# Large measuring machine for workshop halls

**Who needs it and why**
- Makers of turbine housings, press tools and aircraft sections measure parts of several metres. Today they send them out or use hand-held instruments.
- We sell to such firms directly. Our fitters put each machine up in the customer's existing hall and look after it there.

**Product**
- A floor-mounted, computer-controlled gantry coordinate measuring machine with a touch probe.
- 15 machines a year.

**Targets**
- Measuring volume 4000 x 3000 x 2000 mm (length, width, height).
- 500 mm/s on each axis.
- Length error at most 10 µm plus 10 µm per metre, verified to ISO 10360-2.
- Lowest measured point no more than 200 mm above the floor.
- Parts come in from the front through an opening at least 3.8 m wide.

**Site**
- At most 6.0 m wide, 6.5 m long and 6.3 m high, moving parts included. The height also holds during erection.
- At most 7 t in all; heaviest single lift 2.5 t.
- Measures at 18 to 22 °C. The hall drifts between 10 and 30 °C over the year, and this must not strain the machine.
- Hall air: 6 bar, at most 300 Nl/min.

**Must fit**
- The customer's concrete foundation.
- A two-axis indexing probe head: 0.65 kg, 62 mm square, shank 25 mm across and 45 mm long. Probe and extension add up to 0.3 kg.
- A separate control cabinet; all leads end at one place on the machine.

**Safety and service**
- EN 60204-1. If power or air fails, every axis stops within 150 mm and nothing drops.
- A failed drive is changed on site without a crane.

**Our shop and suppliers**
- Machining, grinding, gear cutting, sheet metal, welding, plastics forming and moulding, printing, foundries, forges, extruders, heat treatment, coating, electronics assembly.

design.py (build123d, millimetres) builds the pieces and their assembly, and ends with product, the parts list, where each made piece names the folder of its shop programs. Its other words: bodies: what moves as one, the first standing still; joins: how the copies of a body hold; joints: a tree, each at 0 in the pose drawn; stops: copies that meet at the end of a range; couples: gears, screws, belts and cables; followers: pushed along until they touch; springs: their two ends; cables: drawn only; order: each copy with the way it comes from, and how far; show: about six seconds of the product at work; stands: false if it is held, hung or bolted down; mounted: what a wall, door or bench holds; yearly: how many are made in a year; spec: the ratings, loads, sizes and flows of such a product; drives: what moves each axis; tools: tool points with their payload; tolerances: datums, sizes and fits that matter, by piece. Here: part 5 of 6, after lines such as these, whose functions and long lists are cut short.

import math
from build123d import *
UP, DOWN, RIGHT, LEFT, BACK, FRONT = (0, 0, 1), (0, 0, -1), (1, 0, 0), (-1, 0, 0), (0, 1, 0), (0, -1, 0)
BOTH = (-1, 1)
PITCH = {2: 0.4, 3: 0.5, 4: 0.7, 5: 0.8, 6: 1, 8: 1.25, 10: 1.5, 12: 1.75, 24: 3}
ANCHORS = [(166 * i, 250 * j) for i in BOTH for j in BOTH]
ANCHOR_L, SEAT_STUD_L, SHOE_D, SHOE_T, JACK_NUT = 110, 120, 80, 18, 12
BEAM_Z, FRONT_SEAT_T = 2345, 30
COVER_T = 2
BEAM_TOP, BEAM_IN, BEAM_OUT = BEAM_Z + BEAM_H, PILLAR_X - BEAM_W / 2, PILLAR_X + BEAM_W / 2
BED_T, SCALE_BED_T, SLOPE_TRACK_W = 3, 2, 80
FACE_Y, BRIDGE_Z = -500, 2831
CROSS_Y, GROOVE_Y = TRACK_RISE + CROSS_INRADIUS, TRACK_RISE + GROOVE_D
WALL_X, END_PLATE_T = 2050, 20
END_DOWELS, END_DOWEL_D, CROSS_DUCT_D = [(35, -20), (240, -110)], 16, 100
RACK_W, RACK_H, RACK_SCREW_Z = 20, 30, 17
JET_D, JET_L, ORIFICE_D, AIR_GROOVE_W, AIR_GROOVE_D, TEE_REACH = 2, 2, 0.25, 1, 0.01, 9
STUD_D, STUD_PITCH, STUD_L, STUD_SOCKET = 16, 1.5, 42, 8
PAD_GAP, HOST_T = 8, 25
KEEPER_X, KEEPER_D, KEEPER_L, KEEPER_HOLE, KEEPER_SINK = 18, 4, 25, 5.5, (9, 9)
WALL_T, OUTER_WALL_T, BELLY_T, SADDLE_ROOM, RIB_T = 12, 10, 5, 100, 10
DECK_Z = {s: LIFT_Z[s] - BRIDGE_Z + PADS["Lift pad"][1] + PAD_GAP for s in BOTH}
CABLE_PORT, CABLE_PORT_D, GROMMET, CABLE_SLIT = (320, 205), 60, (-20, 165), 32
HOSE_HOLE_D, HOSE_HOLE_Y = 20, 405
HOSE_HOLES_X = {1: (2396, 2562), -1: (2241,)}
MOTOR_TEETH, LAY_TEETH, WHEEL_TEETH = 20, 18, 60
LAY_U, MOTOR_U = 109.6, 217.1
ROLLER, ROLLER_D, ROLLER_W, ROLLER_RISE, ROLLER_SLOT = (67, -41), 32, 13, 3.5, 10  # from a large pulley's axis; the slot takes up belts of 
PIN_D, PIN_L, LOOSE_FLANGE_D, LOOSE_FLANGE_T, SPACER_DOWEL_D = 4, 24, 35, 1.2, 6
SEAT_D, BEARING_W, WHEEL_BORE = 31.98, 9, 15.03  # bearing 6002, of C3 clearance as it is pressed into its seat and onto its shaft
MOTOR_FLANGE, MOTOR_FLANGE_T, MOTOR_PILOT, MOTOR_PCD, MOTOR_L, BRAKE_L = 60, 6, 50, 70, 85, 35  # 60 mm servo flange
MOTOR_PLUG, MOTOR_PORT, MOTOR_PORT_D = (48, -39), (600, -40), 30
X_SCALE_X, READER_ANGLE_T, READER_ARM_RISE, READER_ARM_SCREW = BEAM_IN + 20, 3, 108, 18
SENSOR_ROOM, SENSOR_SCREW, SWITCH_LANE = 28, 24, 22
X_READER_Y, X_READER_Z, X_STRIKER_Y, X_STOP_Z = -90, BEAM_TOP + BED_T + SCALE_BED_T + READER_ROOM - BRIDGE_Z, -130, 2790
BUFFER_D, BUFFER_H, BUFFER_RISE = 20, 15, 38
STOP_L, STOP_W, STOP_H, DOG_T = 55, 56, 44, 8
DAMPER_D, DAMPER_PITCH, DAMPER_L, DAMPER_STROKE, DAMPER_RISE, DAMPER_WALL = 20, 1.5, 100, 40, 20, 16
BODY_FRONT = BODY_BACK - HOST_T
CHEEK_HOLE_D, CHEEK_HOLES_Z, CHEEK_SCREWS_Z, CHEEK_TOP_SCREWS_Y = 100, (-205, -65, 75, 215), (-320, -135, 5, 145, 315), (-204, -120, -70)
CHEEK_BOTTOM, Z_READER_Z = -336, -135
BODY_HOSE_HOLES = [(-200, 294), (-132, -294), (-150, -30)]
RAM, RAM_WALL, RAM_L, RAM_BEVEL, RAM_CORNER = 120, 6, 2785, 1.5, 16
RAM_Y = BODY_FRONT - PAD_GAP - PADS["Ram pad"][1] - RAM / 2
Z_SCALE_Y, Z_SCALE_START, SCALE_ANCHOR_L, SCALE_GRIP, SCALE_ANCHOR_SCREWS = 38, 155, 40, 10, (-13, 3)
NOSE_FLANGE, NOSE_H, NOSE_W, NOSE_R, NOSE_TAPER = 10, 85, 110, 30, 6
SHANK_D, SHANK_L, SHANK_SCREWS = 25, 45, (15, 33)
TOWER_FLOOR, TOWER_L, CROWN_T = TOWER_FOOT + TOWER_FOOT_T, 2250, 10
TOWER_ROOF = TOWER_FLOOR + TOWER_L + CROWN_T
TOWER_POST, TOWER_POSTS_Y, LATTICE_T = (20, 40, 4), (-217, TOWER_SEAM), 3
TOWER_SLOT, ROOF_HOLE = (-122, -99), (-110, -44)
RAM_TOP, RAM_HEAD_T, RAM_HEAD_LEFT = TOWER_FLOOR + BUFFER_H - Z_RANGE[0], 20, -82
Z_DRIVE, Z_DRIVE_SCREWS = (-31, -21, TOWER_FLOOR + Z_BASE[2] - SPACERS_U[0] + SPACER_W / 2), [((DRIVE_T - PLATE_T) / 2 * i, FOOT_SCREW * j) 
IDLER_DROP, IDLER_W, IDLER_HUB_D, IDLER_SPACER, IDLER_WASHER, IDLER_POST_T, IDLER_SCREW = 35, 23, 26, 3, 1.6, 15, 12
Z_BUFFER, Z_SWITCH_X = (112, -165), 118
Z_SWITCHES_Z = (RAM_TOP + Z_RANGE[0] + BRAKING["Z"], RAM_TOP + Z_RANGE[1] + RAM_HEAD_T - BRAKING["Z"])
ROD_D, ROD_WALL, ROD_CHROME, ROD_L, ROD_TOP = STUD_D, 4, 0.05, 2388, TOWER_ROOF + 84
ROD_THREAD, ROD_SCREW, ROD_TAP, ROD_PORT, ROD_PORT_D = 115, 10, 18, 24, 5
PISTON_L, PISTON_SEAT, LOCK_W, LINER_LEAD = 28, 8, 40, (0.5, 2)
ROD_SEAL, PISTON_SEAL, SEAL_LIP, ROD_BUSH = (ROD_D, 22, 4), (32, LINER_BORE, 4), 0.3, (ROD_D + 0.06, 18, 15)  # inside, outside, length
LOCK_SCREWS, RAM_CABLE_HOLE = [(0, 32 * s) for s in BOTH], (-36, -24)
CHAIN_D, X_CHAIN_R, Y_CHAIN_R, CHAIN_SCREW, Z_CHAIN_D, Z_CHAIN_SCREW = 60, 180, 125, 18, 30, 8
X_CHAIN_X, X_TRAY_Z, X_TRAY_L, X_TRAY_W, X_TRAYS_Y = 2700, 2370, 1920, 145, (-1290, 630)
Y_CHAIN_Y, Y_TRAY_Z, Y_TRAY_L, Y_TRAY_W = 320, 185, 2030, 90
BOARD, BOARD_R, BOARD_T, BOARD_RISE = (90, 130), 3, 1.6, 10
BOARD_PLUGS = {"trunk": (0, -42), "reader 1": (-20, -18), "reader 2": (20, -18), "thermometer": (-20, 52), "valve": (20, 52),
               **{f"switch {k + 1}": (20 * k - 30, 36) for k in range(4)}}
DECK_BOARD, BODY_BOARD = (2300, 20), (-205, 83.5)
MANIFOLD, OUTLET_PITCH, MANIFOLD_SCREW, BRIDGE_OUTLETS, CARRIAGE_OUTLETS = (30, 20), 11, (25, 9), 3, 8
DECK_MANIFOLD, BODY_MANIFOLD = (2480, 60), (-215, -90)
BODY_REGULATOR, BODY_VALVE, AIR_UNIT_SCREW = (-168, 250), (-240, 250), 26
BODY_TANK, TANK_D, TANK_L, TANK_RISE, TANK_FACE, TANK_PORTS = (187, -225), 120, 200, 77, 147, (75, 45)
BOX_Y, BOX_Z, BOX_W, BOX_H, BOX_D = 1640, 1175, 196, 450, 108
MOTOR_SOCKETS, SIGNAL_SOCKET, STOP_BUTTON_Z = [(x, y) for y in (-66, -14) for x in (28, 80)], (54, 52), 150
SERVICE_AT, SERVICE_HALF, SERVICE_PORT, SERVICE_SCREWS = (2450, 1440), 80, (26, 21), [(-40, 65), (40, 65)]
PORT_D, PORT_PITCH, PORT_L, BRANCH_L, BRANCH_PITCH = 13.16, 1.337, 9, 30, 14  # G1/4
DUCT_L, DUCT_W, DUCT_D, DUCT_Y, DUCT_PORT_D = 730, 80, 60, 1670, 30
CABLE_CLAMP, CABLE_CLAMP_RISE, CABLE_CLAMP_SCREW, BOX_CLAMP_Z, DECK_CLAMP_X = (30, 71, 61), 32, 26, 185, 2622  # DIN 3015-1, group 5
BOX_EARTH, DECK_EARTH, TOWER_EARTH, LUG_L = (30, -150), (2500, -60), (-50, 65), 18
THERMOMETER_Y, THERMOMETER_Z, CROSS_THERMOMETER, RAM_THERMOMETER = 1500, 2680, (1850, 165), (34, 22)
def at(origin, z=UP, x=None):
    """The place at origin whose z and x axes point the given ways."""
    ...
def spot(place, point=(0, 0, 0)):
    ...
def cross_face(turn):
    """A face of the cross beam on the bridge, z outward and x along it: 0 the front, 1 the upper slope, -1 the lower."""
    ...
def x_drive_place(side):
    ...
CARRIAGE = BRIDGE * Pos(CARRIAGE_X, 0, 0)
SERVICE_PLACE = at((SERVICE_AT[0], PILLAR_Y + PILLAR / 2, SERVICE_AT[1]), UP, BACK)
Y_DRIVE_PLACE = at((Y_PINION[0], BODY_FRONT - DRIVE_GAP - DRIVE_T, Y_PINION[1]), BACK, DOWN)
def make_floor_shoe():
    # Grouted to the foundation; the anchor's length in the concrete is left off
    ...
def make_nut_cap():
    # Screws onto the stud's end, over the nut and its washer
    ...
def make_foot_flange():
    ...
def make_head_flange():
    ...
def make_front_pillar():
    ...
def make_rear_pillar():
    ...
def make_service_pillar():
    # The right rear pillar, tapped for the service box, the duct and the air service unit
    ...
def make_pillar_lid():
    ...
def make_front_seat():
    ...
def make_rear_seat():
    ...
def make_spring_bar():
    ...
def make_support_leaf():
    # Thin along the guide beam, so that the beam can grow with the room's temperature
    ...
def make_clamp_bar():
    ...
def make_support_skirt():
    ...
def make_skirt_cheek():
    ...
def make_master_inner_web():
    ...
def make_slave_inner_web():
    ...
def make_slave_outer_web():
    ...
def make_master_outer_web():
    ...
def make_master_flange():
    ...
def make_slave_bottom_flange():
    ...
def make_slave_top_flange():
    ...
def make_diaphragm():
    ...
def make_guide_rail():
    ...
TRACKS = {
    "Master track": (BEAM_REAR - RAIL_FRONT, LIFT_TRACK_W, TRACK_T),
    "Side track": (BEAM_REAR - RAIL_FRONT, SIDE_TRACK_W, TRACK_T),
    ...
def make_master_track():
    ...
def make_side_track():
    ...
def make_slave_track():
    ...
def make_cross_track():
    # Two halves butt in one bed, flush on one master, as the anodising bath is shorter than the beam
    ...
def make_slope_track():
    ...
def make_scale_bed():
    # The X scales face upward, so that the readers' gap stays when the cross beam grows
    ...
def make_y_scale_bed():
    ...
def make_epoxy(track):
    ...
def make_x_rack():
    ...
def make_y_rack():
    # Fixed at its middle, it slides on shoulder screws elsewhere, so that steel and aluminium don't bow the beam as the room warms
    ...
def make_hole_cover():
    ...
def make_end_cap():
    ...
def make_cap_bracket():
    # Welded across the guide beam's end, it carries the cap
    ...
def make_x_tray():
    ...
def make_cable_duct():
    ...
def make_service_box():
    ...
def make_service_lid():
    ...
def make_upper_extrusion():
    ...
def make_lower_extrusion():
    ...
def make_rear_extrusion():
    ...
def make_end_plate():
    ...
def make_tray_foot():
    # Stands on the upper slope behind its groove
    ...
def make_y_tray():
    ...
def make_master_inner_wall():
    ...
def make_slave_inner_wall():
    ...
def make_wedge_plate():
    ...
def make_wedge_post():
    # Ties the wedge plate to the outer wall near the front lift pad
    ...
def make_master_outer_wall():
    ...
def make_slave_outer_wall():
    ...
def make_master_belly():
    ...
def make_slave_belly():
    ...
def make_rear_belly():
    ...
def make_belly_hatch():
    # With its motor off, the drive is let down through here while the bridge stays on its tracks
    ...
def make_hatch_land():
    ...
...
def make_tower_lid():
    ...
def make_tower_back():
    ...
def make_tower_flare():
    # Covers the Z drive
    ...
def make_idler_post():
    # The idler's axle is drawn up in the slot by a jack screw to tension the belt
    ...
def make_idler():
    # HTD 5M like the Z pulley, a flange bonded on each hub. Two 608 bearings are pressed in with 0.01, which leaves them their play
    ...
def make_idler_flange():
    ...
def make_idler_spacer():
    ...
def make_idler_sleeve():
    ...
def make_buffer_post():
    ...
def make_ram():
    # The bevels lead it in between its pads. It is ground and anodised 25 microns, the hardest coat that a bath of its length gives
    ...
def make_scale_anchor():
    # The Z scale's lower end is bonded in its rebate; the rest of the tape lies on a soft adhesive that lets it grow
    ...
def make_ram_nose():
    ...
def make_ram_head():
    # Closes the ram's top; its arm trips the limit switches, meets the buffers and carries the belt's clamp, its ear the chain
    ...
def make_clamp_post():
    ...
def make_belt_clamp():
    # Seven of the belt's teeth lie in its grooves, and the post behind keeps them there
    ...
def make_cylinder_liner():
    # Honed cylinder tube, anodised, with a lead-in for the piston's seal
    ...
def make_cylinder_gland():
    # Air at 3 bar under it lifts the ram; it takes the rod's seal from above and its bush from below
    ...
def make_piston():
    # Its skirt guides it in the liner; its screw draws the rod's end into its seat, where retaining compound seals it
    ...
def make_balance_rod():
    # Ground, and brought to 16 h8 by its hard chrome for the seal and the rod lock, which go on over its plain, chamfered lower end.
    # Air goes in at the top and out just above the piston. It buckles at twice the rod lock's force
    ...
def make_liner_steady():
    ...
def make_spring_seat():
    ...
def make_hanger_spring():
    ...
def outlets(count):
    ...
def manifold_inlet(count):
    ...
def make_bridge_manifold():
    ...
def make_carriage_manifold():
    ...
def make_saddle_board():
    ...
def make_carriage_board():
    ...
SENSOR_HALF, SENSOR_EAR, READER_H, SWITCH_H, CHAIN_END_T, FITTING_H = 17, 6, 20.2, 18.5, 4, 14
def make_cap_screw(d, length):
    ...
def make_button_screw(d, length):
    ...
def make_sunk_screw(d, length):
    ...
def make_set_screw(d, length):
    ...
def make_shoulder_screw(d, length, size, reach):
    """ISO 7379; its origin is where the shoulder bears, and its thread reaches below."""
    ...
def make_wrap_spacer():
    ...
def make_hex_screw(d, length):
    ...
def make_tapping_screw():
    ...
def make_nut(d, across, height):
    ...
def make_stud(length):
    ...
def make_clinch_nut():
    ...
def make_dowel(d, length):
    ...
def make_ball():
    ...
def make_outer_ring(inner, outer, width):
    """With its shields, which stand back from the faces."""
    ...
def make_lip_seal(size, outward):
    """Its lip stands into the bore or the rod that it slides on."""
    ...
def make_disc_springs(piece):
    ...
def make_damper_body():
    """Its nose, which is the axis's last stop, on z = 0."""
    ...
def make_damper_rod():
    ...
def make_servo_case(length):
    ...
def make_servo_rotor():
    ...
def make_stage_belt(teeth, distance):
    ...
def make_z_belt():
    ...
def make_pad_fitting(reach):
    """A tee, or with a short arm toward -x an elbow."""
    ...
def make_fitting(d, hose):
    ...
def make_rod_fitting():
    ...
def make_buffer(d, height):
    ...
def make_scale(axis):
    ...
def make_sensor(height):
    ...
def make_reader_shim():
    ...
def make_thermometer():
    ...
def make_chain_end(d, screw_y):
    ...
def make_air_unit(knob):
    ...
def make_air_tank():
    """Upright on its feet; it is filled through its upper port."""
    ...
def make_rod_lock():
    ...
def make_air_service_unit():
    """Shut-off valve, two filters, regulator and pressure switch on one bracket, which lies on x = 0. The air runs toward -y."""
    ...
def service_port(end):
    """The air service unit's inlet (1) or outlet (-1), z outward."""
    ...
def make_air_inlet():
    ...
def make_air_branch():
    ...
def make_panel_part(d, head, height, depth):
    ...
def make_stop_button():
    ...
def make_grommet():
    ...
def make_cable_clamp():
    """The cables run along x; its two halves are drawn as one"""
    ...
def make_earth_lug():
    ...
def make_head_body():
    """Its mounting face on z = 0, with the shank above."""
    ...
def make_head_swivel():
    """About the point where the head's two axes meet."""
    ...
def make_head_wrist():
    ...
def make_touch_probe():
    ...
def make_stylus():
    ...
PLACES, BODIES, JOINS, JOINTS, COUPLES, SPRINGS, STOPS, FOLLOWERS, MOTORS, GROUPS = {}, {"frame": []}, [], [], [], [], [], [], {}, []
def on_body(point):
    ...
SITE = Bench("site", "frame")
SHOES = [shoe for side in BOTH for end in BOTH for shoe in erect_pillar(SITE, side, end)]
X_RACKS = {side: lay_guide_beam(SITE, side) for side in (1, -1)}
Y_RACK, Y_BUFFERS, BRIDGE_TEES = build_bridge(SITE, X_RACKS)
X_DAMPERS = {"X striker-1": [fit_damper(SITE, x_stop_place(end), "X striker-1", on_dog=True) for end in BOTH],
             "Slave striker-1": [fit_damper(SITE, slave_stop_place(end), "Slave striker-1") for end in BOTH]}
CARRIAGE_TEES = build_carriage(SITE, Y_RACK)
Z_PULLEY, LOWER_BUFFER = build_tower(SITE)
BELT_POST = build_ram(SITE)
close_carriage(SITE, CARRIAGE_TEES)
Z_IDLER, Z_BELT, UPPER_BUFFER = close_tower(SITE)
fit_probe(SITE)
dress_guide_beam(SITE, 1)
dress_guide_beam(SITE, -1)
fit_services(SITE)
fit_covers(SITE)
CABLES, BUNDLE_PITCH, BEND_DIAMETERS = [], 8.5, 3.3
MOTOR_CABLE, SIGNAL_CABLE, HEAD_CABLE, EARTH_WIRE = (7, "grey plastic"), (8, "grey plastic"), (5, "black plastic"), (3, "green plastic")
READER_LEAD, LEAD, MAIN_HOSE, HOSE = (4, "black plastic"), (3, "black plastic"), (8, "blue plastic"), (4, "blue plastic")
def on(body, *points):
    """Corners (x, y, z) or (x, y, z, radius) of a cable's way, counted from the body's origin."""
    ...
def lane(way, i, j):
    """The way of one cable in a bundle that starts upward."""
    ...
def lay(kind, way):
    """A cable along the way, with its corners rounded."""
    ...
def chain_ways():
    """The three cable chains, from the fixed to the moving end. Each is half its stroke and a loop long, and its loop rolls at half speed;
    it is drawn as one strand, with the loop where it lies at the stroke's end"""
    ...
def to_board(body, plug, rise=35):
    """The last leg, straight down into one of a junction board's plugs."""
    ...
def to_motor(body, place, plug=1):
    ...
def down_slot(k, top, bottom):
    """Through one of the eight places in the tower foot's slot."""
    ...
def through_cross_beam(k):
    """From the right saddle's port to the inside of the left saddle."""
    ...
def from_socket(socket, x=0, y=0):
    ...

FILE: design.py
def lay_trunk():
    """The cables and earth wires that leave the service box, and the hoses that leave the air service unit."""
    x_chain, y_chain, z_chain = chain_ways()
    for d, way in ((CHAIN_D, x_chain), (CHAIN_D, y_chain), (Z_CHAIN_D, z_chain)):
        lay((d, "black plastic"), way)
    duct_y, room, (port_y, port_z) = DUCT_Y - BOX_Y, WALL_X + WALL_T + SADDLE_ROOM / 2, CABLE_PORT
    x_low, x_high, y_low, y_high = x_chain[0][1].Z, *[p[1].Z - BRIDGE_Z for p in (x_chain[-1], y_chain[0], y_chain[-1])]
    rise = COVER_T + CABLE_CLAMP_RISE
    in_box = on("box", (84, duct_y, -100), (84, duct_y, 75), (rise, duct_y, 150))
    to_deck = (on("frame", (BEAM_OUT + rise, DUCT_Y, 2170), (X_CHAIN_X, DUCT_Y, 2290), (X_CHAIN_X, DUCT_Y, x_low)) + x_chain
               + on("bridge", (X_CHAIN_X, GROMMET[0], x_high), (X_CHAIN_X, *GROMMET), (2572, *GROMMET)))
    to_saddle = to_deck + on("bridge", (2520, *GROMMET), (2440, GROMMET[0], 215), (2370, GROMMET[0], 215), (2370, port_y, port_z), (room, port_y, port_z))
    to_tower = to_saddle + on("bridge", (2020, port_y, port_z), (1900, Y_CHAIN_Y, y_low)) + y_chain + on("carriage", (-80, Y_CHAIN_Y, y_high), (-80, 55, y_high))
    to_slot = to_tower + on("carriage", (-80, -25, y_high))

    def from_motor_socket(k, way, i, j):
        return from_socket(MOTOR_SOCKETS[k]) + lane(in_box + way, i, j)

    def from_signal_socket(way, i, j):
        return from_socket(SIGNAL_SOCKET, i * BUNDLE_PITCH, j * BUNDLE_PITCH) + lane(in_box + way, i, j)

    def from_filters(s, way, j):
        """Out of the air branch's upper (1) or lower (-1) mouth, round the pillar's corner and into the duct."""
        mouth = spot(SERVICE_PLACE * service_port(-1), (s * BRANCH_PITCH / 2, 0, BRANCH_L - 18))
        up_duct = lane(on("frame", (BEAM_OUT + rise, DUCT_Y, mouth[2])) + way, -1, j)
        return on("frame", mouth, (up_duct[0][1].X, *mouth[1:])) + up_duct

    def down_wall(side):
        x = spot(x_drive_place(side), (0, 0, MOTOR_PLUG[1]))[0]
        return on("bridge", (side * room, *MOTOR_PORT), (x, *MOTOR_PORT)) + to_motor("bridge", x_drive_place(side), side)

    def over_drive(side):
        return on("bridge", (side * room, 350, 40), (side * room, 480, 40))

    lay(MOTOR_CABLE, from_motor_socket(3, to_saddle, 1, 1) + over_drive(1) + down_wall(1))
    lay(MOTOR_CABLE, from_motor_socket(0, to_saddle, 1, -1) + through_cross_beam(1) + over_drive(-1) + down_wall(-1))
    lay(MOTOR_CABLE, from_motor_socket(2, to_tower, 0, 0) + to_motor("carriage", at(Z_DRIVE, RIGHT, UP), -1))
    lay(MOTOR_CABLE, from_motor_socket(1, to_slot, 1, 0) + down_slot(5, y_high - 10, 40) + on("carriage", (-116, -232, 40), (117, -232, 40)) + to_motor("carriage", Y_DRIVE_PLACE))
    lay(SIGNAL_CABLE, from_signal_socket(to_deck, 0, -1) + on("bridge", (2420, -70, 180)) + to_board("bridge", "trunk", 40))
    lay(SIGNAL_CABLE, from_signal_socket(to_slot, 0, 1) + down_slot(1, y_high, BODY_BOARD[1] + BOARD_PLUGS["trunk"][1]) + to_board("carriage", "trunk", 40))
    inlet = spot(Pos(*DECK_MANIFOLD, DECK_Z[1] + HOST_T), manifold_inlet(BRIDGE_OUTLETS))
    lay(MAIN_HOSE, from_filters(1, to_deck, 1) + on("bridge", (2565, *inlet[1:]), (inlet[0] + 4, *inlet[1:])))
    inlet = spot(on_body(BODY_MANIFOLD), manifold_inlet(CARRIAGE_OUTLETS))
    lay(MAIN_HOSE, from_filters(-1, to_slot, 0) + down_slot(7, y_high + 10, 0) + on("carriage", (-114, *inlet[1:]), (inlet[0] + 4, *inlet[1:])))
    lay(LEAD, from_signal_socket(to_deck[:1], 0.5, -0.5) + on("frame", (BEAM_OUT + 3, DUCT_Y, BEAM_Z), (BEAM_OUT + 3, DUCT_Y, THERMOMETER_Z), (BEAM_OUT + 3, THERMOMETER_Y + 19, THERMOMETER_Z)))
    switch = spot(SERVICE_PLACE, (30, -64, 76))
    port = from_signal_socket(on("frame", (BEAM_OUT + rise, DUCT_Y, SERVICE_AT[1] + SERVICE_PORT[1])), 0.5, 1.5)
    x, _, z = port[-1][1]
    lay(LEAD, port + on("frame", (x, 1740, z), (x, switch[1], switch[2] + 30), (*switch[:2], switch[2] + 30), switch))
    from_earth = on("box", *[(COVER_T + 2.5, BOX_EARTH[0], BOX_EARTH[1] + LUG_L + z) for z in (0, 12)])
    lay(EARTH_WIRE, from_earth + on("box", *[(MOTOR_SOCKETS[2][0] - 7, MOTOR_SOCKETS[2][1], z) for z in (-110, 24 - BOX_H / 2)]))
    lay(EARTH_WIRE, from_earth + lane(in_box + to_deck, 0.5, 0.5) + on("bridge", *[(DECK_EARTH[0] + LUG_L + x, DECK_EARTH[1], DECK_Z[1] + HOST_T + 2.5) for x in (20, 0)]))
    lay(EARTH_WIRE, from_earth + lane(in_box + to_tower, -0.5, -0.5) + on("carriage", *[(TOWER_EARTH[0] - LUG_L - x, TOWER_EARTH[1], TOWER_FLOOR + 2.5) for x in (15, 0)]))

    def up_to_ram(j, start):
        """Through the Z chain, and out of it above the ram's head."""
        x, y, _ = z_chain[0][1] - CARRIAGE.position
        return lane(on("carriage", (x, y, start)) + z_chain[:-1] + [("ram", z_chain[-1][1] + Vector(0, 0, 50), 0)], j, 0)

    in_ram = on("ram", (*RAM_CABLE_HOLE, 60), (*RAM_CABLE_HOLE, 300 - RAM_L), (0, 0, 100 - RAM_L), (0, 0, SHANK_L - NOSE_H - RAM_L))
    lay(HEAD_CABLE, from_signal_socket(to_slot, -1, -1) + up_to_ram(0, 520) + in_ram)
    lay(HOSE, from_unit(BODY_VALVE, 310) + down_slot(3, 430, 310)[::-1] + up_to_ram(-1, 560) + on("ram", (-60, 0, 60), (-LOCK_W / 2, 0, 60)))
    lay(LEAD, to_board("carriage", "thermometer")[::-1] + down_slot(6, 430, 200)[::-1] + up_to_ram(1, 560)
        + on("ram", (68, -44, 45), (68, RAM_THERMOMETER[1], RAM_HEAD_T + 3), (RAM_THERMOMETER[0] + 19, RAM_THERMOMETER[1], RAM_HEAD_T + 3)))


def from_unit(point, z):
    """Out of the upper port of an air unit on the carriage."""
    return on("carriage", (point[0], BODY_FRONT - 25, point[1] + 15), (point[0], BODY_FRONT - 25, z))


def lay_leads():
    room, (port_y, port_z) = WALL_X + WALL_T + SADDLE_ROOM / 2, CABLE_PORT

    def from_deck(plug, y, z):
        return to_board("bridge", plug)[::-1] + on("bridge", (2335, 230, port_z + z), (2335, port_y + y, port_z + z), (room, port_y + y, port_z + z))

    def to_reader(side):
        x, y, z = side * X_SCALE_X, X_READER_Y + 45, X_READER_Z - 12
        return on("bridge", (x, y, port_z + 8), (x, y, z), (x, X_READER_Y + SENSOR_HALF, z))

    lay(LEAD, from_socket(SIGNAL_SOCKET, 9, 0) + on("box", (75, 62, -100), (75, 62, 40), (50, -20, 100), (45, 0, STOP_BUTTON_Z), (BOX_D + COVER_T - 36, 0, STOP_BUTTON_Z)))
    lay(READER_LEAD, to_board("bridge", "reader 1")[::-1] + to_reader(1))
    lay(READER_LEAD, from_deck("reader 2", -21, 8) + through_cross_beam(-1) + on("bridge", *[(-x, port_y - 21, port_z + 8) for x in (room, X_SCALE_X)]) + to_reader(-1))
    tail, away = [spot(cross_face(1), (CROSS_THERMOMETER[0] + x, CROSS_THERMOMETER[1], 3)) for x in (19, 70)]
    lay(LEAD, from_deck("thermometer", 8, 22) + on("bridge", (2030, port_y + 8, port_z + 22), (1990, port_y + 20, 245), (1950, away[1], 245), away, tail))
    for s, plug in zip(BOTH, ("switch 1", "switch 2")):
        x, z, hole = BEAM_OUT + 14 + 2 * s, X_STOP_Z - BRIDGE_Z + s * SWITCH_LANE, (HOSE_HOLES_X[1][1] + 5, HOSE_HOLE_Y + 3 * s)
        lay(LEAD, on("bridge", (x, X_STRIKER_Y + SENSOR_HALF, z), (x, -78, z), (x, -78, 85), (x + 12, -40, 85), (x + 12, hole[1], 85), (*hole, 85), (*hole, 150), (2440, 370, 150), (2440, 150, 170))
            + to_board("bridge", plug))
    for k, (kind, plug) in zip((-1, 0, 1), ((LEAD, "switch 1"), (READER_LEAD, "reader 1"), (LEAD, "switch 2"))):
        y, side, (hole_x, hole_z) = GROOVE_Y - SENSOR_ROOM + 15, 35 if k < 0 else -35, BODY_HOSE_HOLES[2]
        lay(kind, on("carriage", (-SENSOR_HALF, y, k * SWITCH_LANE), (-34 - 4 * k, y, k * SWITCH_LANE), (-34 - 4 * k, y, side), (-45, -12, side),
                     (hole_x, -12, hole_z + 5 * k), (hole_x, -100, hole_z + 5 * k)) + to_board("carriage", plug))
    for k, way, z, plug in zip((0, 4), (1, -1), Z_SWITCHES_Z, ("switch 3", "switch 4")):
        y, floor, slot = TOWER_POSTS_Y[0] - 5, TOWER_FLOOR + 6 + k, down_slot(k, TOWER_FLOOR + 6 + k, 190)
        lay(LEAD, on("carriage", (Z_SWITCH_X, y, z + way * SENSOR_HALF), (Z_SWITCH_X, y, z + way * 38), (90, y, z + way * 38), (60, y, floor), (-128, y, floor)) + slot + to_board("carriage", plug))
    lay(LEAD, on("carriage", *[spot(on_body(BODY_VALVE), (0, 0, z)) for z in (66, 80)]) + to_board("carriage", "valve", 68))
    lay(LEAD, on("carriage", *[spot(on_body(point), (0, 6, z)) for point, z in ((BODY_REGULATOR, 66), (BODY_REGULATOR, 82), (BODY_VALVE, 82), (BODY_VALVE, 66))]))
    x, y = -RAM / 2 - 7, RAM_Y + Z_SCALE_Y
    lay(READER_LEAD, on("carriage", (x, y, Z_READER_Z + SENSOR_HALF), (x, y, CHEEK_HOLES_Z[1]), (-140, y - 20, CHEEK_HOLES_Z[1])) + to_board("carriage", "reader 2"))


def lay_hoses():
    def from_bridge(k, rise):
        return on("bridge", *[spot(Pos(*DECK_MANIFOLD, DECK_Z[1] + HOST_T), (*outlets(BRIDGE_OUTLETS)[k], MANIFOLD[1] + z)) for z in (4, rise)])

    def from_carriage(k, rise=50):
        return on("carriage", *[spot(on_body(BODY_MANIFOLD), (*outlets(CARRIAGE_OUTLETS)[k], MANIFOLD[1] + z)) for z in (4, rise)])

    def along_pads(row, x):
        tees = sorted(BRIDGE_TEES[row], key=lambda p: -p[1])
        through = [(u, y + reach, z) for u, y, z in tees for reach in (17, -17)]
        return on("bridge", (x, HOSE_HOLE_Y, 184), (x, HOSE_HOLE_Y, tees[0][2]), *through[:-1], tees[-1])

    room, port = WALL_X + WALL_T + SADDLE_ROOM / 2, (CABLE_PORT[0] - 6, CABLE_PORT[1] + 22)
    lay(HOSE, from_bridge(0, 34) + along_pads("inner", HOSE_HOLES_X[1][0]))
    lay(HOSE, from_bridge(2, 34) + along_pads("outer", HOSE_HOLES_X[1][1]))
    lay(HOSE, from_bridge(1, 80) + on("bridge", (2440, *port), (room, *port)) + through_cross_beam(0)
        + on("bridge", (-room, *port), (-HOSE_HOLES_X[-1][0], *port)) + along_pads("left", -HOSE_HOLES_X[-1][0]))
    for first, k, (x, z) in ((2, 1, BODY_HOSE_HOLES[0]), (5, -1, BODY_HOSE_HOLES[1])):
        for s in BOTH:
            face, slope = CARRIAGE_TEES[k, s]
            if k > 0:  # up through the face pad's tee, from just above the rack
                low = face[2] - 27
                behind = [(x + 4 * s, -14, z), (x + 20 * s, -12, low), (*face[:2], low), (*face[:2], slope[2]), (slope[0] - 40 * s, *slope[1:])]
            else:
                behind = [(x + 4 * s, face[1], z), (face[0] + 18 * s, *face[1:]), (slope[0] - 24 * s, *slope[1:])]
            lay(HOSE, from_carriage(first + (s > 0)) + on("carriage", (-190 + 4 * s, -125, k * 235), (x + 4 * s, -125, z), *behind, slope))
    for outlet, k, z in ((4, 1, CHEEK_HOLES_Z[-1]), (7, -1, CHEEK_HOLES_Z[0])):
        (x, y, side_z), (_, front, level_z), last = CARRIAGE_TEES[k, RIGHT], CARRIAGE_TEES[k, FRONT][0], CARRIAGE_TEES[k, BACK][0]
        lay(HOSE, from_carriage(outlet) + on("carriage", (-145, -128, z - 40 * k), (-145, y + 26, z), (-x, y + 26, z), (-x, y + 26, side_z), (-x, y - 20, side_z), (-x, front, level_z),
                                             (x, front, level_z), (x, y - 20, side_z), (x, y + 20, side_z), (x, *last[1:]), last))
    x, z = BODY_VALVE
    lay(HOSE, from_carriage(0) + on("carriage", (x, -123, 165), (x, BODY_FRONT - 25, 205), (x, BODY_FRONT - 25, z - 15)))
    # Across the ram's front to the tank, and from there back to the balance regulator
    (x, z), (inlet, outlet) = BODY_REGULATOR, [spot(on_body(BODY_TANK), (0, y, TANK_FACE)) for y in TANK_PORTS]
    lay(HOSE, from_carriage(1, 169) + on("carriage", (inlet[0], -242, inlet[2]), inlet))
    lay(MAIN_HOSE, on("carriage", outlet, (outlet[0], -230, outlet[2]), (x, -230, outlet[2]), (x, -230, 165), (x, BODY_FRONT - 25, 205), (x, BODY_FRONT - 25, z - 15)))
    # At full speed the balance cylinder takes 125 Nl/min, and loses 0.1 bar in this hose
    lay(MAIN_HOSE, from_unit(BODY_REGULATOR, 285) + down_slot(2, 420, 335)[::-1]
        + on("carriage", (-128, ROOF_HOLE[1], 520), (*ROOF_HOLE, TOWER_ROOF - 40), (*ROOF_HOLE, ROD_TOP + 44), (0, RAM_Y, ROD_TOP + 44), (0, RAM_Y, ROD_TOP + 3)))


lay_trunk()
lay_leads()
lay_hoses()


# ---------------------------------------------------------------- the product

STEEL, SHEET_STEEL, PLATE, SHEET, PROFILE = "mild steel S235", "steel DC01", "aluminium 6061-T6", "aluminium 5052-H32", "aluminium 6063-T6"
WHITE, ZINC, TRACK_GREY, RACK_GREY, HARD_ANODISED = "white paint", "zinc steel", "#747474 anodised", "#747474 steel", "#777777 anodised"
SERVO = "AC servo motor 200 W, 0.64 N m, 3000 rpm, 1.5 A, 60 mm flange, with encoder"
BRAKED_SERVO = SERVO + " and spring-applied brake 0.64 N m, 24 V 6 W"
DAMPER = "hydraulic shock absorber M20 x 1.5, 40 stroke, 80 J, self-compensating, with return spring and stop collar"
SHAFT_BEARING = "deep-groove ball bearing 6002-2Z/C3, 15 x 32 x 9"
ROLLER_BEARING = "double-row ball bearing 3002-2Z, 15 x 32 x 13"
PROBE_HEAD = "two-axis indexing probe head with a servo motor in each axis, 7.5 degree steps, 0.45 N m"
MOTOR_RATED, MOTOR_PEAK, DRIVE_YIELD = 0.64, 1.9, 0.9
DRIVE_RATIO = WHEEL_TEETH ** 2 / (MOTOR_TEETH * LAY_TEETH)


def copies(piece, part):
    return [place * part for place in PLACES[piece]]


def made(folder, material, finish, **more):
    return {"folder": folder, "material": material, "finish": finish, **more}


def unit(name, material, finish, grams, **more):
    return {"bought": name, "material": material, "finish": finish, "grams": grams, **more}


def thread(male, d, pitch, start, end, place=Location()):
    return {"male": male, "d": d, "pitch": pitch, "from": spot(place, (0, 0, start)), "to": spot(place, (0, 0, end))}


def stud_threads(piece):
    """The fine threads that take the pads' studs."""
    return [thread(False, STUD_D, STUD_PITCH, 0, -HOST_T, mouth) for mouth in stud_mouths(piece)]


def damper_thread(rise):
    return [thread(False, DAMPER_D, DAMPER_PITCH, 0, STOP_L, at((0, 0, rise), RIGHT))]


def epoxy(track):
    length, width, _ = TRACKS[track]
    return unit(f"mineral-filled epoxy grout, poured {length:g} x {width}", "resin", "#747474 plastic", round(length * width * BED_T * 1.6 / 1000))


def air_flow(place, count):
    """Through a manifold, from its inlet to the farthest outlet; the hoses before and behind it are among the cables"""
    x, y, z = manifold_inlet(count)
    behind_fitting = (x - 15, y, z)
    return {"of": "air", "bar": 6, "in": spot(place, behind_fitting), "out": spot(place, (*outlets(count)[0], z)), "bore": 2}

def linear_drive(joint, motor, radius, motors=1, **more):
    force = motors * DRIVE_RATIO * DRIVE_YIELD * 1000 / radius
    return {"joint": joint, "by": MOTORS[motor], "rated": math.floor(MOTOR_RATED * force), "peak": math.floor(MOTOR_PEAK * force), "speed": 500, **more}


if __name__ == "__main__":
    assembly = Compound(children=[
        *copies("Floor shoe", make_floor_shoe()),  # Floor shoe
        *copies("Anchor stud", make_stud(ANCHOR_L)),  # Anchor stud
        *copies("Jack nut", make_nut(24, 36, JACK_NUT)),  # Jack nut
        *copies("Foot flange", make_foot_flange()),  # Foot flange
        *copies("Front pillar", make_front_pillar()),  # Front pillar
        *copies("Head flange", make_head_flange()),  # Head flange
        *copies("Washer M24", ring(25, 44, 4)),  # Washer M24
        *copies("Nut M24", make_nut(24, 36, 21.5)),  # Nut M24
        *copies("Nut cap", make_nut_cap()),  # Nut cap
        *copies("Rear pillar", make_rear_pillar()),  # Rear pillar
        *copies("Pillar lid", make_pillar_lid()),  # Pillar lid
        *copies("Spring bar", make_spring_bar()),  # Spring bar
        *copies("Service pillar", make_service_pillar()),  # Service pillar
        *copies("Master flange", make_master_flange()),  # Master flange
        *copies("Diaphragm", make_diaphragm()),  # Diaphragm
        *copies("Master inner web", make_master_inner_web()),  # Master inner web
        *copies("Master outer web", make_master_outer_web()),  # Master outer web
        *copies("Front seat", make_front_seat()),  # Front seat
        *copies("Rear seat", make_rear_seat()),  # Rear seat
        *copies("Cap bracket", make_cap_bracket()),  # Cap bracket
        *copies("Guide rail", make_guide_rail()),  # Guide rail
        *copies("Master track", make_master_track()),  # Master track
        *copies("Master track epoxy", make_epoxy("Master track")),  # Master track epoxy
        *copies("Side track", make_side_track()),  # Side track
        *copies("Side track epoxy", make_epoxy("Side track")),  # Side track epoxy
        *copies("X rack", make_x_rack()),  # X rack
        *copies("Sunk screw M6x35", make_sunk_screw(6, 35)),  # Sunk screw M6x35
        *copies("Scale bed", make_scale_bed()),  # Scale bed
        *copies("Scale bed epoxy", make_epoxy("Scale bed")),  # Scale bed epoxy
        *copies("X scale", make_scale("X")),  # X scale
        *copies("Seat stud", make_stud(SEAT_STUD_L)),  # Seat stud
        *copies("Support leaf", make_support_leaf()),  # Support leaf
        *copies("Clamp bar", make_clamp_bar()),  # Clamp bar
        *copies("Cap screw M12x35", make_cap_screw(12, 35)),  # Cap screw M12x35
        *copies("Slave bottom flange", make_slave_bottom_flange()),  # Slave bottom flange
        *copies("Slave inner web", make_slave_inner_web()),  # Slave inner web
        *copies("Slave outer web", make_slave_outer_web()),  # Slave outer web
        *copies("Slave top flange", make_slave_top_flange()),  # Slave top flange
        *copies("Slave track", make_slave_track()),  # Slave track
        *copies("Slave track epoxy", make_epoxy("Slave track")),  # Slave track epoxy
        *copies("Rear extrusion", make_rear_extrusion()),  # Rear extrusion
        *copies("Upper extrusion", make_upper_extrusion()),  # Upper extrusion
        *copies("Lower extrusion", make_lower_extrusion()),  # Lower extrusion
        *copies("End plate", make_end_plate()),  # End plate
        *copies("Tray foot", make_tray_foot()),  # Tray foot
        *copies("Cross track", make_cross_track()),  # Cross track
        *copies("Cross track epoxy", make_epoxy("Cross track")),  # Cross track epoxy
        *copies("Slope track", make_slope_track()),  # Slope track
        *copies("Slope track epoxy", make_epoxy("Slope track")),  # Slope track epoxy
        *copies("Y scale bed", make_y_scale_bed()),  # Y scale bed
        *copies("Y scale bed epoxy", make_epoxy("Y scale bed")),  # Y scale bed epoxy
        *copies("Y rack", make_y_rack()),  # Y rack
        *copies("Sunk screw M6x30", make_sunk_screw(6, 30)),  # Sunk screw M6x30
        *copies("Rack guide", make_shoulder_screw(8, RACK_W, 6, 11)),  # Rack guide
        *copies("Y scale", make_scale("Y")),  # Y scale
        *copies("Y trip dog", make_y_trip_dog()),  # Y trip dog
        *copies("Stop block", make_stop_block()),  # Stop block
        *copies("Cap screw M6x55", make_cap_screw(6, 55)),  # Cap screw M6x55
        *copies("Buffer", make_buffer(BUFFER_D, BUFFER_H)),  # Buffer
        *copies("Damper block", make_damper_block()),  # Damper block
        *copies("Cap screw M6x40", make_cap_screw(6, 40)),  # Cap screw M6x40
        *copies("Damper body", make_damper_body()),  # Damper body
        *copies("Damper rod", make_damper_rod()),  # Damper rod
        *copies("Damper nut", make_nut(DAMPER_D, 30, 10)),  # Damper nut
        *copies("Temperature sensor", make_thermometer()),  # Temperature sensor
        *copies("Cap screw M5x16", make_cap_screw(5, 16)),  # Cap screw M5x16
        *copies("Y tray", make_y_tray()),  # Y tray
        *copies("Button screw M4x10", make_button_screw(4, 10)),  # Button screw M4x10
        *copies("Chain end", make_chain_end(CHAIN_D, CHAIN_SCREW)),  # Chain end
        *copies("Cap screw M4x12", make_cap_screw(4, 12)),  # Cap screw M4x12
        *copies("Nut M4", make_nut(4, 7, 3.2)),  # Nut M4
        *copies("Dowel 16x30", make_dowel(END_DOWEL_D, 30)),  # Dowel 16x30
        *copies("Master inner wall", make_master_inner_wall()),  # Master inner wall
        *copies("Master belly", make_master_belly()),  # Master belly
        *copies("Rear belly", make_rear_belly()),  # Rear belly
        *copies("Hatch land", make_hatch_land()),  # Hatch land
        *copies("Master lid", make_master_lid()),  # Master lid
        *copies("Saddle web", make_saddle_web()),  # Saddle web
        *copies("Master outer wall", make_master_outer_wall()),  # Master outer wall
        *copies("Master deck", make_master_deck()),  # Master deck
        *copies("Deck rib", make_deck_rib()),  # Deck rib
        *copies("Wedge post", make_wedge_post()),  # Wedge post
        *copies("Wedge plate", make_wedge_plate()),  # Wedge plate
        *copies("Sunk screw M6x25", make_sunk_screw(6, 25)),  # Sunk screw M6x25
        *copies("Cap screw M12x30", make_cap_screw(12, 30)),  # Cap screw M12x30
        *copies("Saddle foot", make_buffer(35, 30)),  # Saddle foot
        *copies("Nut M6", make_nut(6, 10, 5.2)),  # Nut M6
        *copies("Output shaft", make_output_shaft()),  # Output shaft
        *copies("X output shaft", make_x_output_shaft()),  # X output shaft
        *copies("Lay shaft", make_lay_shaft()),  # Lay shaft
        *copies("Large pulley", make_large_pulley()),  # Large pulley
        *copies("Spring pin", ring(2.4, PIN_D, PIN_L)),  # Spring pin
        *copies("Lay pulley", make_lay_pulley()),  # Lay pulley
        *copies("Lay flange", make_lay_flange()),  # Lay flange
        *copies("Motor plate", make_motor_plate()),  # Motor plate
        *copies("Dowel 6x20", make_dowel(SPACER_DOWEL_D, 20)),  # Dowel 6x20
        *copies("Bearing 6002 inner ring", ring(15, 20.4, BEARING_W)),  # Bearing 6002 inner ring
        *copies("Bearing 6002 outer ring", make_outer_ring(20.5, 32, BEARING_W)),  # Bearing 6002 outer ring
        *copies("Output plate", make_output_plate()),  # Output plate
        *copies("Roller stud", make_roller_stud()),  # Roller stud
        *copies("Bearing 3002 inner ring", ring(15, 20.4, ROLLER_W)),  # Bearing 3002 inner ring
        *copies("Bearing 3002 outer ring", make_outer_ring(20.5, ROLLER_D, ROLLER_W)),  # Bearing 3002 outer ring
        *copies("Button screw M8x20", make_button_screw(8, 20)),  # Button screw M8x20
        *copies("Drive spacer", make_drive_spacer()),  # Drive spacer
        *copies("Cap screw M5x20", make_cap_screw(5, 20)),  # Cap screw M5x20
        *copies("Servo case", make_servo_case(MOTOR_L + BRAKE_L)),  # Servo case
        *copies("Servo rotor", make_servo_rotor()),  # Servo rotor
        *copies("Small pulley", make_small_pulley()),  # Small pulley
        *copies("Set screw M4x10", make_set_screw(4, 10)),  # Set screw M4x10
        *copies("Motor belt", make_stage_belt(MOTOR_TEETH, MOTOR_U - LAY_U)),  # Motor belt
        *copies("Output belt", make_stage_belt(LAY_TEETH, LAY_U)),  # Output belt
        *copies("Pinion", make_pinion()),  # Pinion
        *copies("Pivot sleeve", make_pivot_sleeve()),  # Pivot sleeve
        *copies("Pivot washer", ring(10.5, 30, 2.5)),  # Pivot washer
        *copies("Hex screw M10x100", make_hex_screw(10, 100)),  # Hex screw M10x100
        *copies("Mesh spring", make_mesh_spring()),  # Mesh spring
        *copies("Spring post", make_spring_post()),  # Spring post
        *copies("Hex screw M8x70", make_hex_screw(8, 70)),  # Hex screw M8x70
        *copies("Belly hatch", make_belly_hatch()),  # Belly hatch
        *copies("Sunk screw M5x12", make_sunk_screw(5, 12)),  # Sunk screw M5x12
        *copies("Slave inner wall", make_slave_inner_wall()),  # Slave inner wall
        *copies("Slave belly", make_slave_belly()),  # Slave belly
        *copies("Slave lid", make_slave_lid()),  # Slave lid
        *copies("Slave outer wall", make_slave_outer_wall()),  # Slave outer wall
        *copies("Slave deck", make_slave_deck()),  # Slave deck
        *copies("Pad hanger", make_pad_hanger()),  # Pad hanger
        *copies("Side pad", make_side_pad()),  # Side pad
        *copies("Jet", ring(ORIFICE_D, JET_D - 0.04, JET_L)),  # Jet
        *copies("Set screw M8x8", make_set_screw(8, 8)),  # Set screw M8x8
        *copies("Hose tee", make_pad_fitting(12)),  # Hose tee
        *copies("Pad stud", make_pad_stud()),  # Pad stud
        *copies("Lock nut", make_nut(16, 24, 8)),  # Lock nut
        *copies("Pad ball", make_ball()),  # Pad ball
        *copies("Pad keeper", make_shoulder_screw(KEEPER_D, KEEPER_L, 3, 6)),  # Pad keeper
        *copies("Cap screw M8x40", make_cap_screw(8, 40)),  # Cap screw M8x40
        *copies("Hose elbow", make_pad_fitting(2)),  # Hose elbow
        *copies("Preload stud", make_preload_stud()),  # Preload stud
        *copies("Disc springs", make_disc_springs("Disc springs")),  # Disc springs
        *copies("Double disc springs", make_disc_springs("Double disc springs")),  # Double disc springs
        *copies("Triple disc springs", make_disc_springs("Triple disc springs")),  # Triple disc springs
        *copies("Plunger", make_plunger()),  # Plunger
        *copies("X striker", make_x_striker()),  # X striker
        *copies("Limit switch", make_sensor(SWITCH_H)),  # Limit switch
        *copies("Cap screw M3x12", make_cap_screw(3, 12)),  # Cap screw M3x12
        *copies("Chain angle", make_chain_angle()),  # Chain angle
        *copies("Slave striker", make_slave_striker()),  # Slave striker
        *copies("Button screw M5x12", make_button_screw(5, 12)),  # Button screw M5x12
        *copies("Board spacer", ring(3.2, 7, BOARD_RISE)),  # Board spacer
        *copies("Saddle board", make_saddle_board()),  # Saddle board
        *copies("Cap screw M3x20", make_cap_screw(3, 20)),  # Cap screw M3x20
        *copies("Bridge manifold", make_bridge_manifold()),  # Bridge manifold
        *copies("Hose fitting", make_fitting(5, 4)),  # Hose fitting
        *copies("Inlet fitting", make_fitting(10, 8)),  # Inlet fitting
        *copies("Cap screw M5x30", make_cap_screw(5, 30)),  # Cap screw M5x30
        *copies("Cable clamp", make_cable_clamp()),  # Cable clamp
        *copies("Cap screw M6x70", make_cap_screw(6, 70)),  # Cap screw M6x70
        *copies("Earth lug", make_earth_lug()),  # Earth lug
        *copies("Lift pad", make_lift_pad()),  # Lift pad
        *copies("Reader arm", make_reader_arm()),  # Reader arm
        *copies("Scale reader", make_sensor(READER_H)),  # Scale reader
        *copies("X trip dog", make_x_trip_dog()),  # X trip dog
        *copies("Tall damper block", make_tall_damper_block()),  # Tall damper block
        *copies("Cap screw M6x60", make_cap_screw(6, 60)),  # Cap screw M6x60
        *copies("Carriage body", make_carriage_body()),  # Carriage body
        *copies("Ram yoke", make_ram_yoke()),  # Ram yoke
        *copies("Ram pad", make_ram_pad()),  # Ram pad
        *copies("Carriage pad", make_carriage_pad()),  # Carriage pad
        *copies("Left cheek", make_left_cheek()),  # Left cheek
        *copies("Right cheek", make_right_cheek()),  # Right cheek
        *copies("Ram side pad", make_ram_side_pad()),  # Ram side pad
        *copies("Reader shim", make_reader_shim()),  # Reader shim
        *copies("Cap screw M3x14", make_cap_screw(3, 14)),  # Cap screw M3x14
        *copies("Y striker", make_y_striker()),  # Y striker
        *copies("Cap screw M5x35", make_cap_screw(5, 35)),  # Cap screw M5x35
        *copies("Carriage hook", make_carriage_hook()),  # Carriage hook
        *copies("Upper hook", make_upper_hook()),  # Upper hook
        *copies("Slope pad", make_slope_pad()),  # Slope pad
        *copies("Wrap spacer", make_wrap_spacer()),  # Wrap spacer
        *copies("Carriage board", make_carriage_board()),  # Carriage board
        *copies("Carriage manifold", make_carriage_manifold()),  # Carriage manifold
        *copies("Balance regulator", make_air_unit(28)),  # Balance regulator
        *copies("Brake valve", make_air_unit(20)),  # Brake valve
        *copies("Air tank", make_air_tank()),  # Air tank
        *copies("Tower foot", make_tower_foot()),  # Tower foot
        *copies("Tower post", make_tower_post()),  # Tower post
        *copies("Side lattice", make_side_lattice()),  # Side lattice
        *copies("Face lattice", make_face_lattice()),  # Face lattice
        *copies("Front lattice", make_front_lattice()),  # Front lattice
        *copies("Damper post", make_damper_post()),  # Damper post
        *copies("Chain block", make_chain_block()),  # Chain block
        *copies("Tower crown", make_tower_crown()),  # Tower crown
        *copies("Arm prop", make_arm_prop()),  # Arm prop
        *copies("Chain arm", make_chain_arm()),  # Chain arm
        *copies("Z chain end", make_chain_end(Z_CHAIN_D, Z_CHAIN_SCREW)),  # Z chain end
        *copies("Z motor plate", make_z_motor_plate()),  # Z motor plate
        *copies("Z output plate", make_z_output_plate()),  # Z output plate
        *copies("Z servo case", make_servo_case(MOTOR_L)),  # Z servo case
        *copies("Z servo rotor", make_servo_rotor()),  # Z servo rotor
        *copies("Z pulley", make_z_pulley()),  # Z pulley
        *copies("Z pulley flange", make_z_pulley_flange()),  # Z pulley flange
        *copies("Z drive base", make_z_drive_base()),  # Z drive base
        *copies("Sunk screw M5x20", make_sunk_screw(5, 20)),  # Sunk screw M5x20
        *copies("Cap screw M6x20", make_cap_screw(6, 20)),  # Cap screw M6x20
        *copies("Cap screw M8x35", make_cap_screw(8, 35)),  # Cap screw M8x35
        *copies("Ram", make_ram()),  # Ram
        *copies("Z scale", make_scale("Z")),  # Z scale
        *copies("Cylinder gland", make_cylinder_gland()),  # Cylinder gland
        *copies("Rod seal", make_lip_seal(ROD_SEAL, outward=False)),  # Rod seal
        *copies("Rod bush", ring(*ROD_BUSH)),  # Rod bush
        *copies("Ram head", make_ram_head()),  # Ram head
        *copies("Rod lock", make_rod_lock()),  # Rod lock
        *copies("Clamp post", make_clamp_post()),  # Clamp post
        *copies("Cap screw M6x35", make_cap_screw(6, 35)),  # Cap screw M6x35
        *copies("Piston", make_piston()),  # Piston
        *copies("Piston seal", make_lip_seal(PISTON_SEAL, outward=True)),  # Piston seal
        *copies("Balance rod", make_balance_rod()),  # Balance rod
        *copies("Cap screw M10x35", make_cap_screw(10, 35)),  # Cap screw M10x35
        *copies("Cylinder liner", make_cylinder_liner()),  # Cylinder liner
        *copies("Liner steady", make_liner_steady()),  # Liner steady
        *copies("Spring seat", make_spring_seat()),  # Spring seat
        *copies("Damping ring", ring(ROD_D + 0.2, 32, 8)),  # Damping ring
        *copies("Tower roof", make_tower_roof()),  # Tower roof
        *copies("Buffer post", make_buffer_post()),  # Buffer post
        *copies("Idler post", make_idler_post()),  # Idler post
        *copies("Idler", make_idler()),  # Idler
        *copies("Idler flange", make_idler_flange()),  # Idler flange
        *copies("Bearing 608 inner ring", ring(8, 12.5, 7)),  # Bearing 608 inner ring
        *copies("Bearing 608 outer ring", make_outer_ring(12.6, 22, 7)),  # Bearing 608 outer ring
        *copies("Idler sleeve", make_idler_sleeve()),  # Idler sleeve
        *copies("Idler spacer", make_idler_spacer()),  # Idler spacer
        *copies("Cap screw M8x55", make_cap_screw(8, 55)),  # Cap screw M8x55
        *copies("Washer M8", ring(8.4, 16, IDLER_WASHER)),  # Washer M8
        *copies("Nut M8", make_nut(8, 13, 6.8)),  # Nut M8
        *copies("Cap screw M4x30", make_cap_screw(4, 30)),  # Cap screw M4x30
        *copies("Hanger spring", make_hanger_spring()),  # Hanger spring
        *copies("Rod fitting", make_rod_fitting()),  # Rod fitting
        *copies("Z belt", make_z_belt()),  # Z belt
        *copies("Belt clamp", make_belt_clamp()),  # Belt clamp
        *copies("Cap screw M4x20", make_cap_screw(4, 20)),  # Cap screw M4x20
        *copies("Scale anchor", make_scale_anchor()),  # Scale anchor
        *copies("Cap screw M3x16", make_cap_screw(3, 16)),  # Cap screw M3x16
        *copies("Ram nose", make_ram_nose()),  # Ram nose
        *copies("Head body", make_head_body()),  # Head body
        *copies("Head swivel", make_head_swivel()),  # Head swivel
        *copies("Head wrist", make_head_wrist()),  # Head wrist
        *copies("Set screw M8x30", make_set_screw(8, 30)),  # Set screw M8x30
        *copies("Touch probe", make_touch_probe()),  # Touch probe
        *copies("Stylus", make_stylus()),  # Stylus
        *copies("End cap", make_end_cap()),  # End cap
        *copies("Button screw M4x8", make_button_screw(4, 8)),  # Button screw M4x8
        *copies("Hole cover", make_hole_cover()),  # Hole cover
        *copies("Support skirt", make_support_skirt()),  # Support skirt
        *copies("Skirt cheek", make_skirt_cheek()),  # Skirt cheek
        *copies("Button screw M6x12", make_button_screw(6, 12)),  # Button screw M6x12
        *copies("X tray", make_x_tray()),  # X tray
        *copies("Service box", make_service_box()),  # Service box
        *copies("Clinch nut", make_clinch_nut()),  # Clinch nut
        *copies("Air service unit", make_air_service_unit()),  # Air service unit
        *copies("Power socket", make_panel_part(25, 30, 26, 24)),  # Power socket
        *copies("Panel nut M25", make_nut(25, 30, 5)),  # Panel nut M25
        *copies("Panel nut M32", make_nut(32, 38, 5)),  # Panel nut M32
        *copies("Signal socket", make_panel_part(32, 40, 30, 24)),  # Signal socket
        *copies("Air inlet", make_air_inlet()),  # Air inlet
        *copies("Air branch", make_air_branch()),  # Air branch
        *copies("Cap screw M5x12", make_cap_screw(5, 12)),  # Cap screw M5x12
        *copies("Service lid", make_service_lid()),  # Service lid
        *copies("Stop button", make_stop_button()),  # Stop button
        *copies("Panel nut M22", make_nut(22, 28, 6)),  # Panel nut M22
        *copies("Cable duct", make_cable_duct()),  # Cable duct
        *copies("Master hood", make_master_hood()),  # Master hood
        *copies("Master hood cheek", make_master_hood_cheek()),  # Master hood cheek
        *copies("Slave hood", make_slave_hood()),  # Slave hood
        *copies("Slave hood cheek", make_slave_hood_cheek()),  # Slave hood cheek
        *copies("Grommet", make_grommet()),  # Grommet
        *copies("Tower cover", make_tower_cover()),  # Tower cover
        *copies("Tower lid", make_tower_lid()),  # Tower lid
        *copies("Tower back", make_tower_back()),  # Tower back
        *copies("Tower flare", make_tower_flare()),  # Tower flare
        *copies("Left wrap", make_left_wrap()),  # Left wrap
        *copies("Upper wrap back", make_upper_wrap_back()),  # Upper wrap back
        *copies("Lower wrap back", make_lower_wrap_back()),  # Lower wrap back
        *copies("Right wrap", make_right_wrap()),  # Right wrap
        *copies("Shield", make_shield()),  # Shield
        *copies("Shield block", make_shield_block()),  # Shield block
        *copies("Tapping screw", make_tapping_screw()),  # Tapping screw
    ])

product = {
    "name": "Gantry coordinate measuring machine 40.30.20",
    "yearly": 15,
    "pieces": {
        "Floor shoe": made("floor_shoe", STEEL, WHITE, threads=[thread(False, 24, 3, 0, SHOE_T)]),
        "Foot flange": made("foot_flange", STEEL, WHITE),
        "Front pillar": made("front_pillar", STEEL, WHITE),
        "Head flange": made("head_flange", STEEL, WHITE),
        "Nut cap": made("nut_cap", "acetal (POM)", "black plastic"),
        "Rear pillar": made("rear_pillar", STEEL, WHITE),
        "Pillar lid": made("pillar_lid", STEEL, WHITE),
        "Spring bar": made("spring_bar", STEEL, WHITE),
        "Service pillar": made("service_pillar", STEEL, WHITE),
        "Master flange": made("master_flange", STEEL, WHITE),
        "Diaphragm": made("diaphragm", STEEL, WHITE),
        "Master inner web": made("master_inner_web", STEEL, WHITE),
        "Master outer web": made("master_outer_web", STEEL, WHITE),
        "Front seat": made("front_seat", STEEL, WHITE, threads=[thread(False, 24, 3, 0, FRONT_SEAT_T, Pos(*p)) for p in ANCHORS]),
        "Rear seat": made("rear_seat", STEEL, WHITE),
        "Cap bracket": made("cap_bracket", STEEL, WHITE),
        "Guide rail": made("guide_rail", STEEL, WHITE),
        "Master track": made("master_track", "stainless steel 430", "stainless steel"),
        "Side track": made("side_track", "stainless steel 430", "stainless steel"),
        "X rack": made("x_rack", "steel C45", RACK_GREY),
        "Scale bed": made("scale_bed", "stainless steel 430", "stainless steel"),
        "Support leaf": made("support_leaf", "spring steel", "blackened steel"),
        "Clamp bar": made("clamp_bar", STEEL, ZINC),
        "Slave bottom flange": made("slave_bottom_flange", STEEL, WHITE),
        "Slave inner web": made("slave_inner_web", STEEL, WHITE),
        "Slave outer web": made("slave_outer_web", STEEL, WHITE),
        "Slave top flange": made("slave_top_flange", STEEL, WHITE),
        "Slave track": made("slave_track", "stainless steel 430", "stainless steel"),
        "Rear extrusion": made("rear_extrusion", PROFILE, WHITE),
        "Upper extrusion": made("upper_extrusion", PROFILE, WHITE),
        "Lower extrusion": made("lower_extrusion", PROFILE, WHITE),
        "End plate": made("end_plate", PLATE, WHITE),
        "Tray foot": made("tray_foot", PLATE, WHITE),
        "Cross track": made("cross_track", PLATE, TRACK_GREY),
        "Slope track": made("slope_track", PLATE, TRACK_GREY),
        "Y scale bed": made("y_scale_bed", PLATE, "aluminium"),
        "Y rack": made("y_rack", "steel C45", RACK_GREY),
        "Y trip dog": made("y_trip_dog", STEEL, WHITE),
        "Stop block": made("stop_block", PLATE, HARD_ANODISED),
        "Damper block": made("damper_block", PLATE, WHITE, threads=damper_thread(DAMPER_RISE)),
        "Tall damper block": made("tall_damper_block", PLATE, WHITE, threads=damper_thread(BUFFER_RISE - DOG_T)),
        "Y tray": made("y_tray", SHEET, WHITE),
        "Master inner wall": made("master_inner_wall", PLATE, WHITE),
        "Master belly": made("master_belly", SHEET, WHITE),
        "Rear belly": made("rear_belly", SHEET, WHITE),
        "Hatch land": made("hatch_land", PLATE, WHITE),
        "Master lid": made("master_lid", SHEET, WHITE),
        "Saddle web": made("saddle_web", PLATE, WHITE),
        "Master outer wall": made("master_outer_wall", PLATE, WHITE),
        "Master deck": made("master_deck", PLATE, WHITE, threads=stud_threads("Master deck")),
        "Deck rib": made("deck_rib", PLATE, WHITE),
        "Wedge post": made("wedge_post", PROFILE, WHITE),
        "Wedge plate": made("wedge_plate", PLATE, WHITE),
        "Output shaft": made("output_shaft", "steel C45", "steel"),
        "X output shaft": made("x_output_shaft", "steel C45", "steel"),
        "Lay shaft": made("lay_shaft", "steel C45", "steel"),
        "Large pulley": made("large_pulley", PLATE, "aluminium"),
        "Lay pulley": made("lay_pulley", PLATE, "aluminium"),
        "Lay flange": made("lay_flange", SHEET, "aluminium"),
        "Motor plate": made("motor_plate", PLATE, "aluminium"),
        "Output plate": made("output_plate", PLATE, "aluminium"),
        "Roller stud": made("roller_stud", "steel C45", "steel"),
        "Drive spacer": made("drive_spacer", PLATE, "aluminium"),
        "Small pulley": made("small_pulley", PLATE, "aluminium"),
        "Pinion": made("pinion", "steel C45", "blackened steel"),
        "Pivot sleeve": made("pivot_sleeve", "steel C45", "blackened steel"),
        "Mesh spring": made("mesh_spring", "spring steel", "steel"),
        "Spring post": made("spring_post", PLATE, "aluminium"),
        "Belly hatch": made("belly_hatch", SHEET, WHITE),
        "Slave inner wall": made("slave_inner_wall", PLATE, WHITE),
        "Slave belly": made("slave_belly", SHEET, WHITE),
        "Slave lid": made("slave_lid", SHEET, WHITE),
        "Slave outer wall": made("slave_outer_wall", PLATE, WHITE),
        "Slave deck": made("slave_deck", PLATE, WHITE, threads=stud_threads("Slave deck")),
        "Pad hanger": made("pad_hanger", PLATE, "aluminium", threads=stud_threads("Pad hanger")),
        "Side pad": made("side_pad", PLATE, HARD_ANODISED),
        "Pad stud": made("pad_stud", "steel C45", "blackened steel", threads=[thread(True, STUD_D, STUD_PITCH, 0, STUD_L)]),
        "Preload stud": made("preload_stud", "steel C45", "blackened steel", threads=[thread(True, STUD_D, STUD_PITCH, 0, STUD_L)]),
        "Plunger": made("plunger", "steel C45", "blackened steel"),
        "X striker": made("x_striker", PLATE, "aluminium"),
        "Slave striker": made("slave_striker", PLATE, "aluminium"),
        "Chain angle": made("chain_angle", STEEL, ZINC),
        "Saddle board": made("saddle_board", "FR4", "green"),
        "Bridge manifold": made("bridge_manifold", PLATE, "aluminium"),
        "Lift pad": made("lift_pad", PLATE, HARD_ANODISED),
        "Reader arm": made("reader_arm", SHEET_STEEL, ZINC),
        "X trip dog": made("x_trip_dog", STEEL, WHITE),
        "Carriage body": made("carriage_body", "aluminium A356", "aluminium", threads=stud_threads("Carriage body")),
        "Ram yoke": made("ram_yoke", PLATE, "aluminium", threads=stud_threads("Ram yoke")),
        "Ram pad": made("ram_pad", PLATE, HARD_ANODISED),
        "Carriage pad": made("carriage_pad", PLATE, HARD_ANODISED),
        "Slope pad": made("slope_pad", PLATE, HARD_ANODISED),
        "Ram side pad": made("ram_side_pad", PLATE, HARD_ANODISED),
        "Left cheek": made("left_cheek", PLATE, "aluminium", threads=stud_threads("Left cheek")),
        "Right cheek": made("right_cheek", PLATE, "aluminium", threads=stud_threads("Right cheek")),
        "Upper hook": made("upper_hook", PLATE, "aluminium", threads=stud_threads("Upper hook")),
        "Y striker": made("y_striker", PLATE, "aluminium"),
        "Carriage hook": made("carriage_hook", PLATE, "aluminium", threads=stud_threads("Carriage hook")),
        "Carriage board": made("carriage_board", "FR4", "green"),
        "Carriage manifold": made("carriage_manifold", PLATE, "aluminium"),
        "Tower foot": made("tower_foot", PLATE, "aluminium"),
        "Tower post": made("tower_post", PROFILE, "aluminium"),
        "Side lattice": made("side_lattice", SHEET, "aluminium"),
        "Face lattice": made("face_lattice", SHEET, "aluminium"),
        "Front lattice": made("front_lattice", SHEET, "aluminium"),
        "Damper post": made("damper_post", PLATE, "aluminium"),
        "Chain block": made("chain_block", PROFILE, "aluminium"),
        "Tower crown": made("tower_crown", PLATE, "aluminium"),
        "Arm prop": made("arm_prop", PROFILE, "aluminium"),
        "Chain arm": made("chain_arm", PROFILE, "aluminium"),
        "Z motor plate": made("z_motor_plate", PLATE, "aluminium"),
        "Z output plate": made("z_output_plate", PLATE, "aluminium"),
        "Z pulley": made("z_pulley", PLATE, "aluminium"),
        "Z pulley flange": made("z_pulley_flange", SHEET, "aluminium"),
        "Z drive base": made("z_drive_base", PLATE, "aluminium"),
        "Ram": made("ram", PROFILE, "#b0b0b0 anodised"),
        "Cylinder gland": made("cylinder_gland", PLATE, "aluminium"),
        "Ram head": made("ram_head", PLATE, "aluminium"),
        "Clamp post": made("clamp_post", PLATE, "aluminium"),
        "Piston": made("piston", "phosphor bronze", "bronze"),
        "Balance rod": made("balance_rod", "steel C45", "chrome", threads=[thread(False, ROD_SCREW, PITCH[ROD_SCREW], 0, ROD_TAP), thread(True, ROD_D, STUD_PITCH, ROD_L - ROD_THREAD, ROD_L)]),
        "Cylinder liner": made("cylinder_liner", PROFILE, "#b0b0b0 anodised"),
        "Liner steady": made("liner_steady", PLATE, "aluminium"),
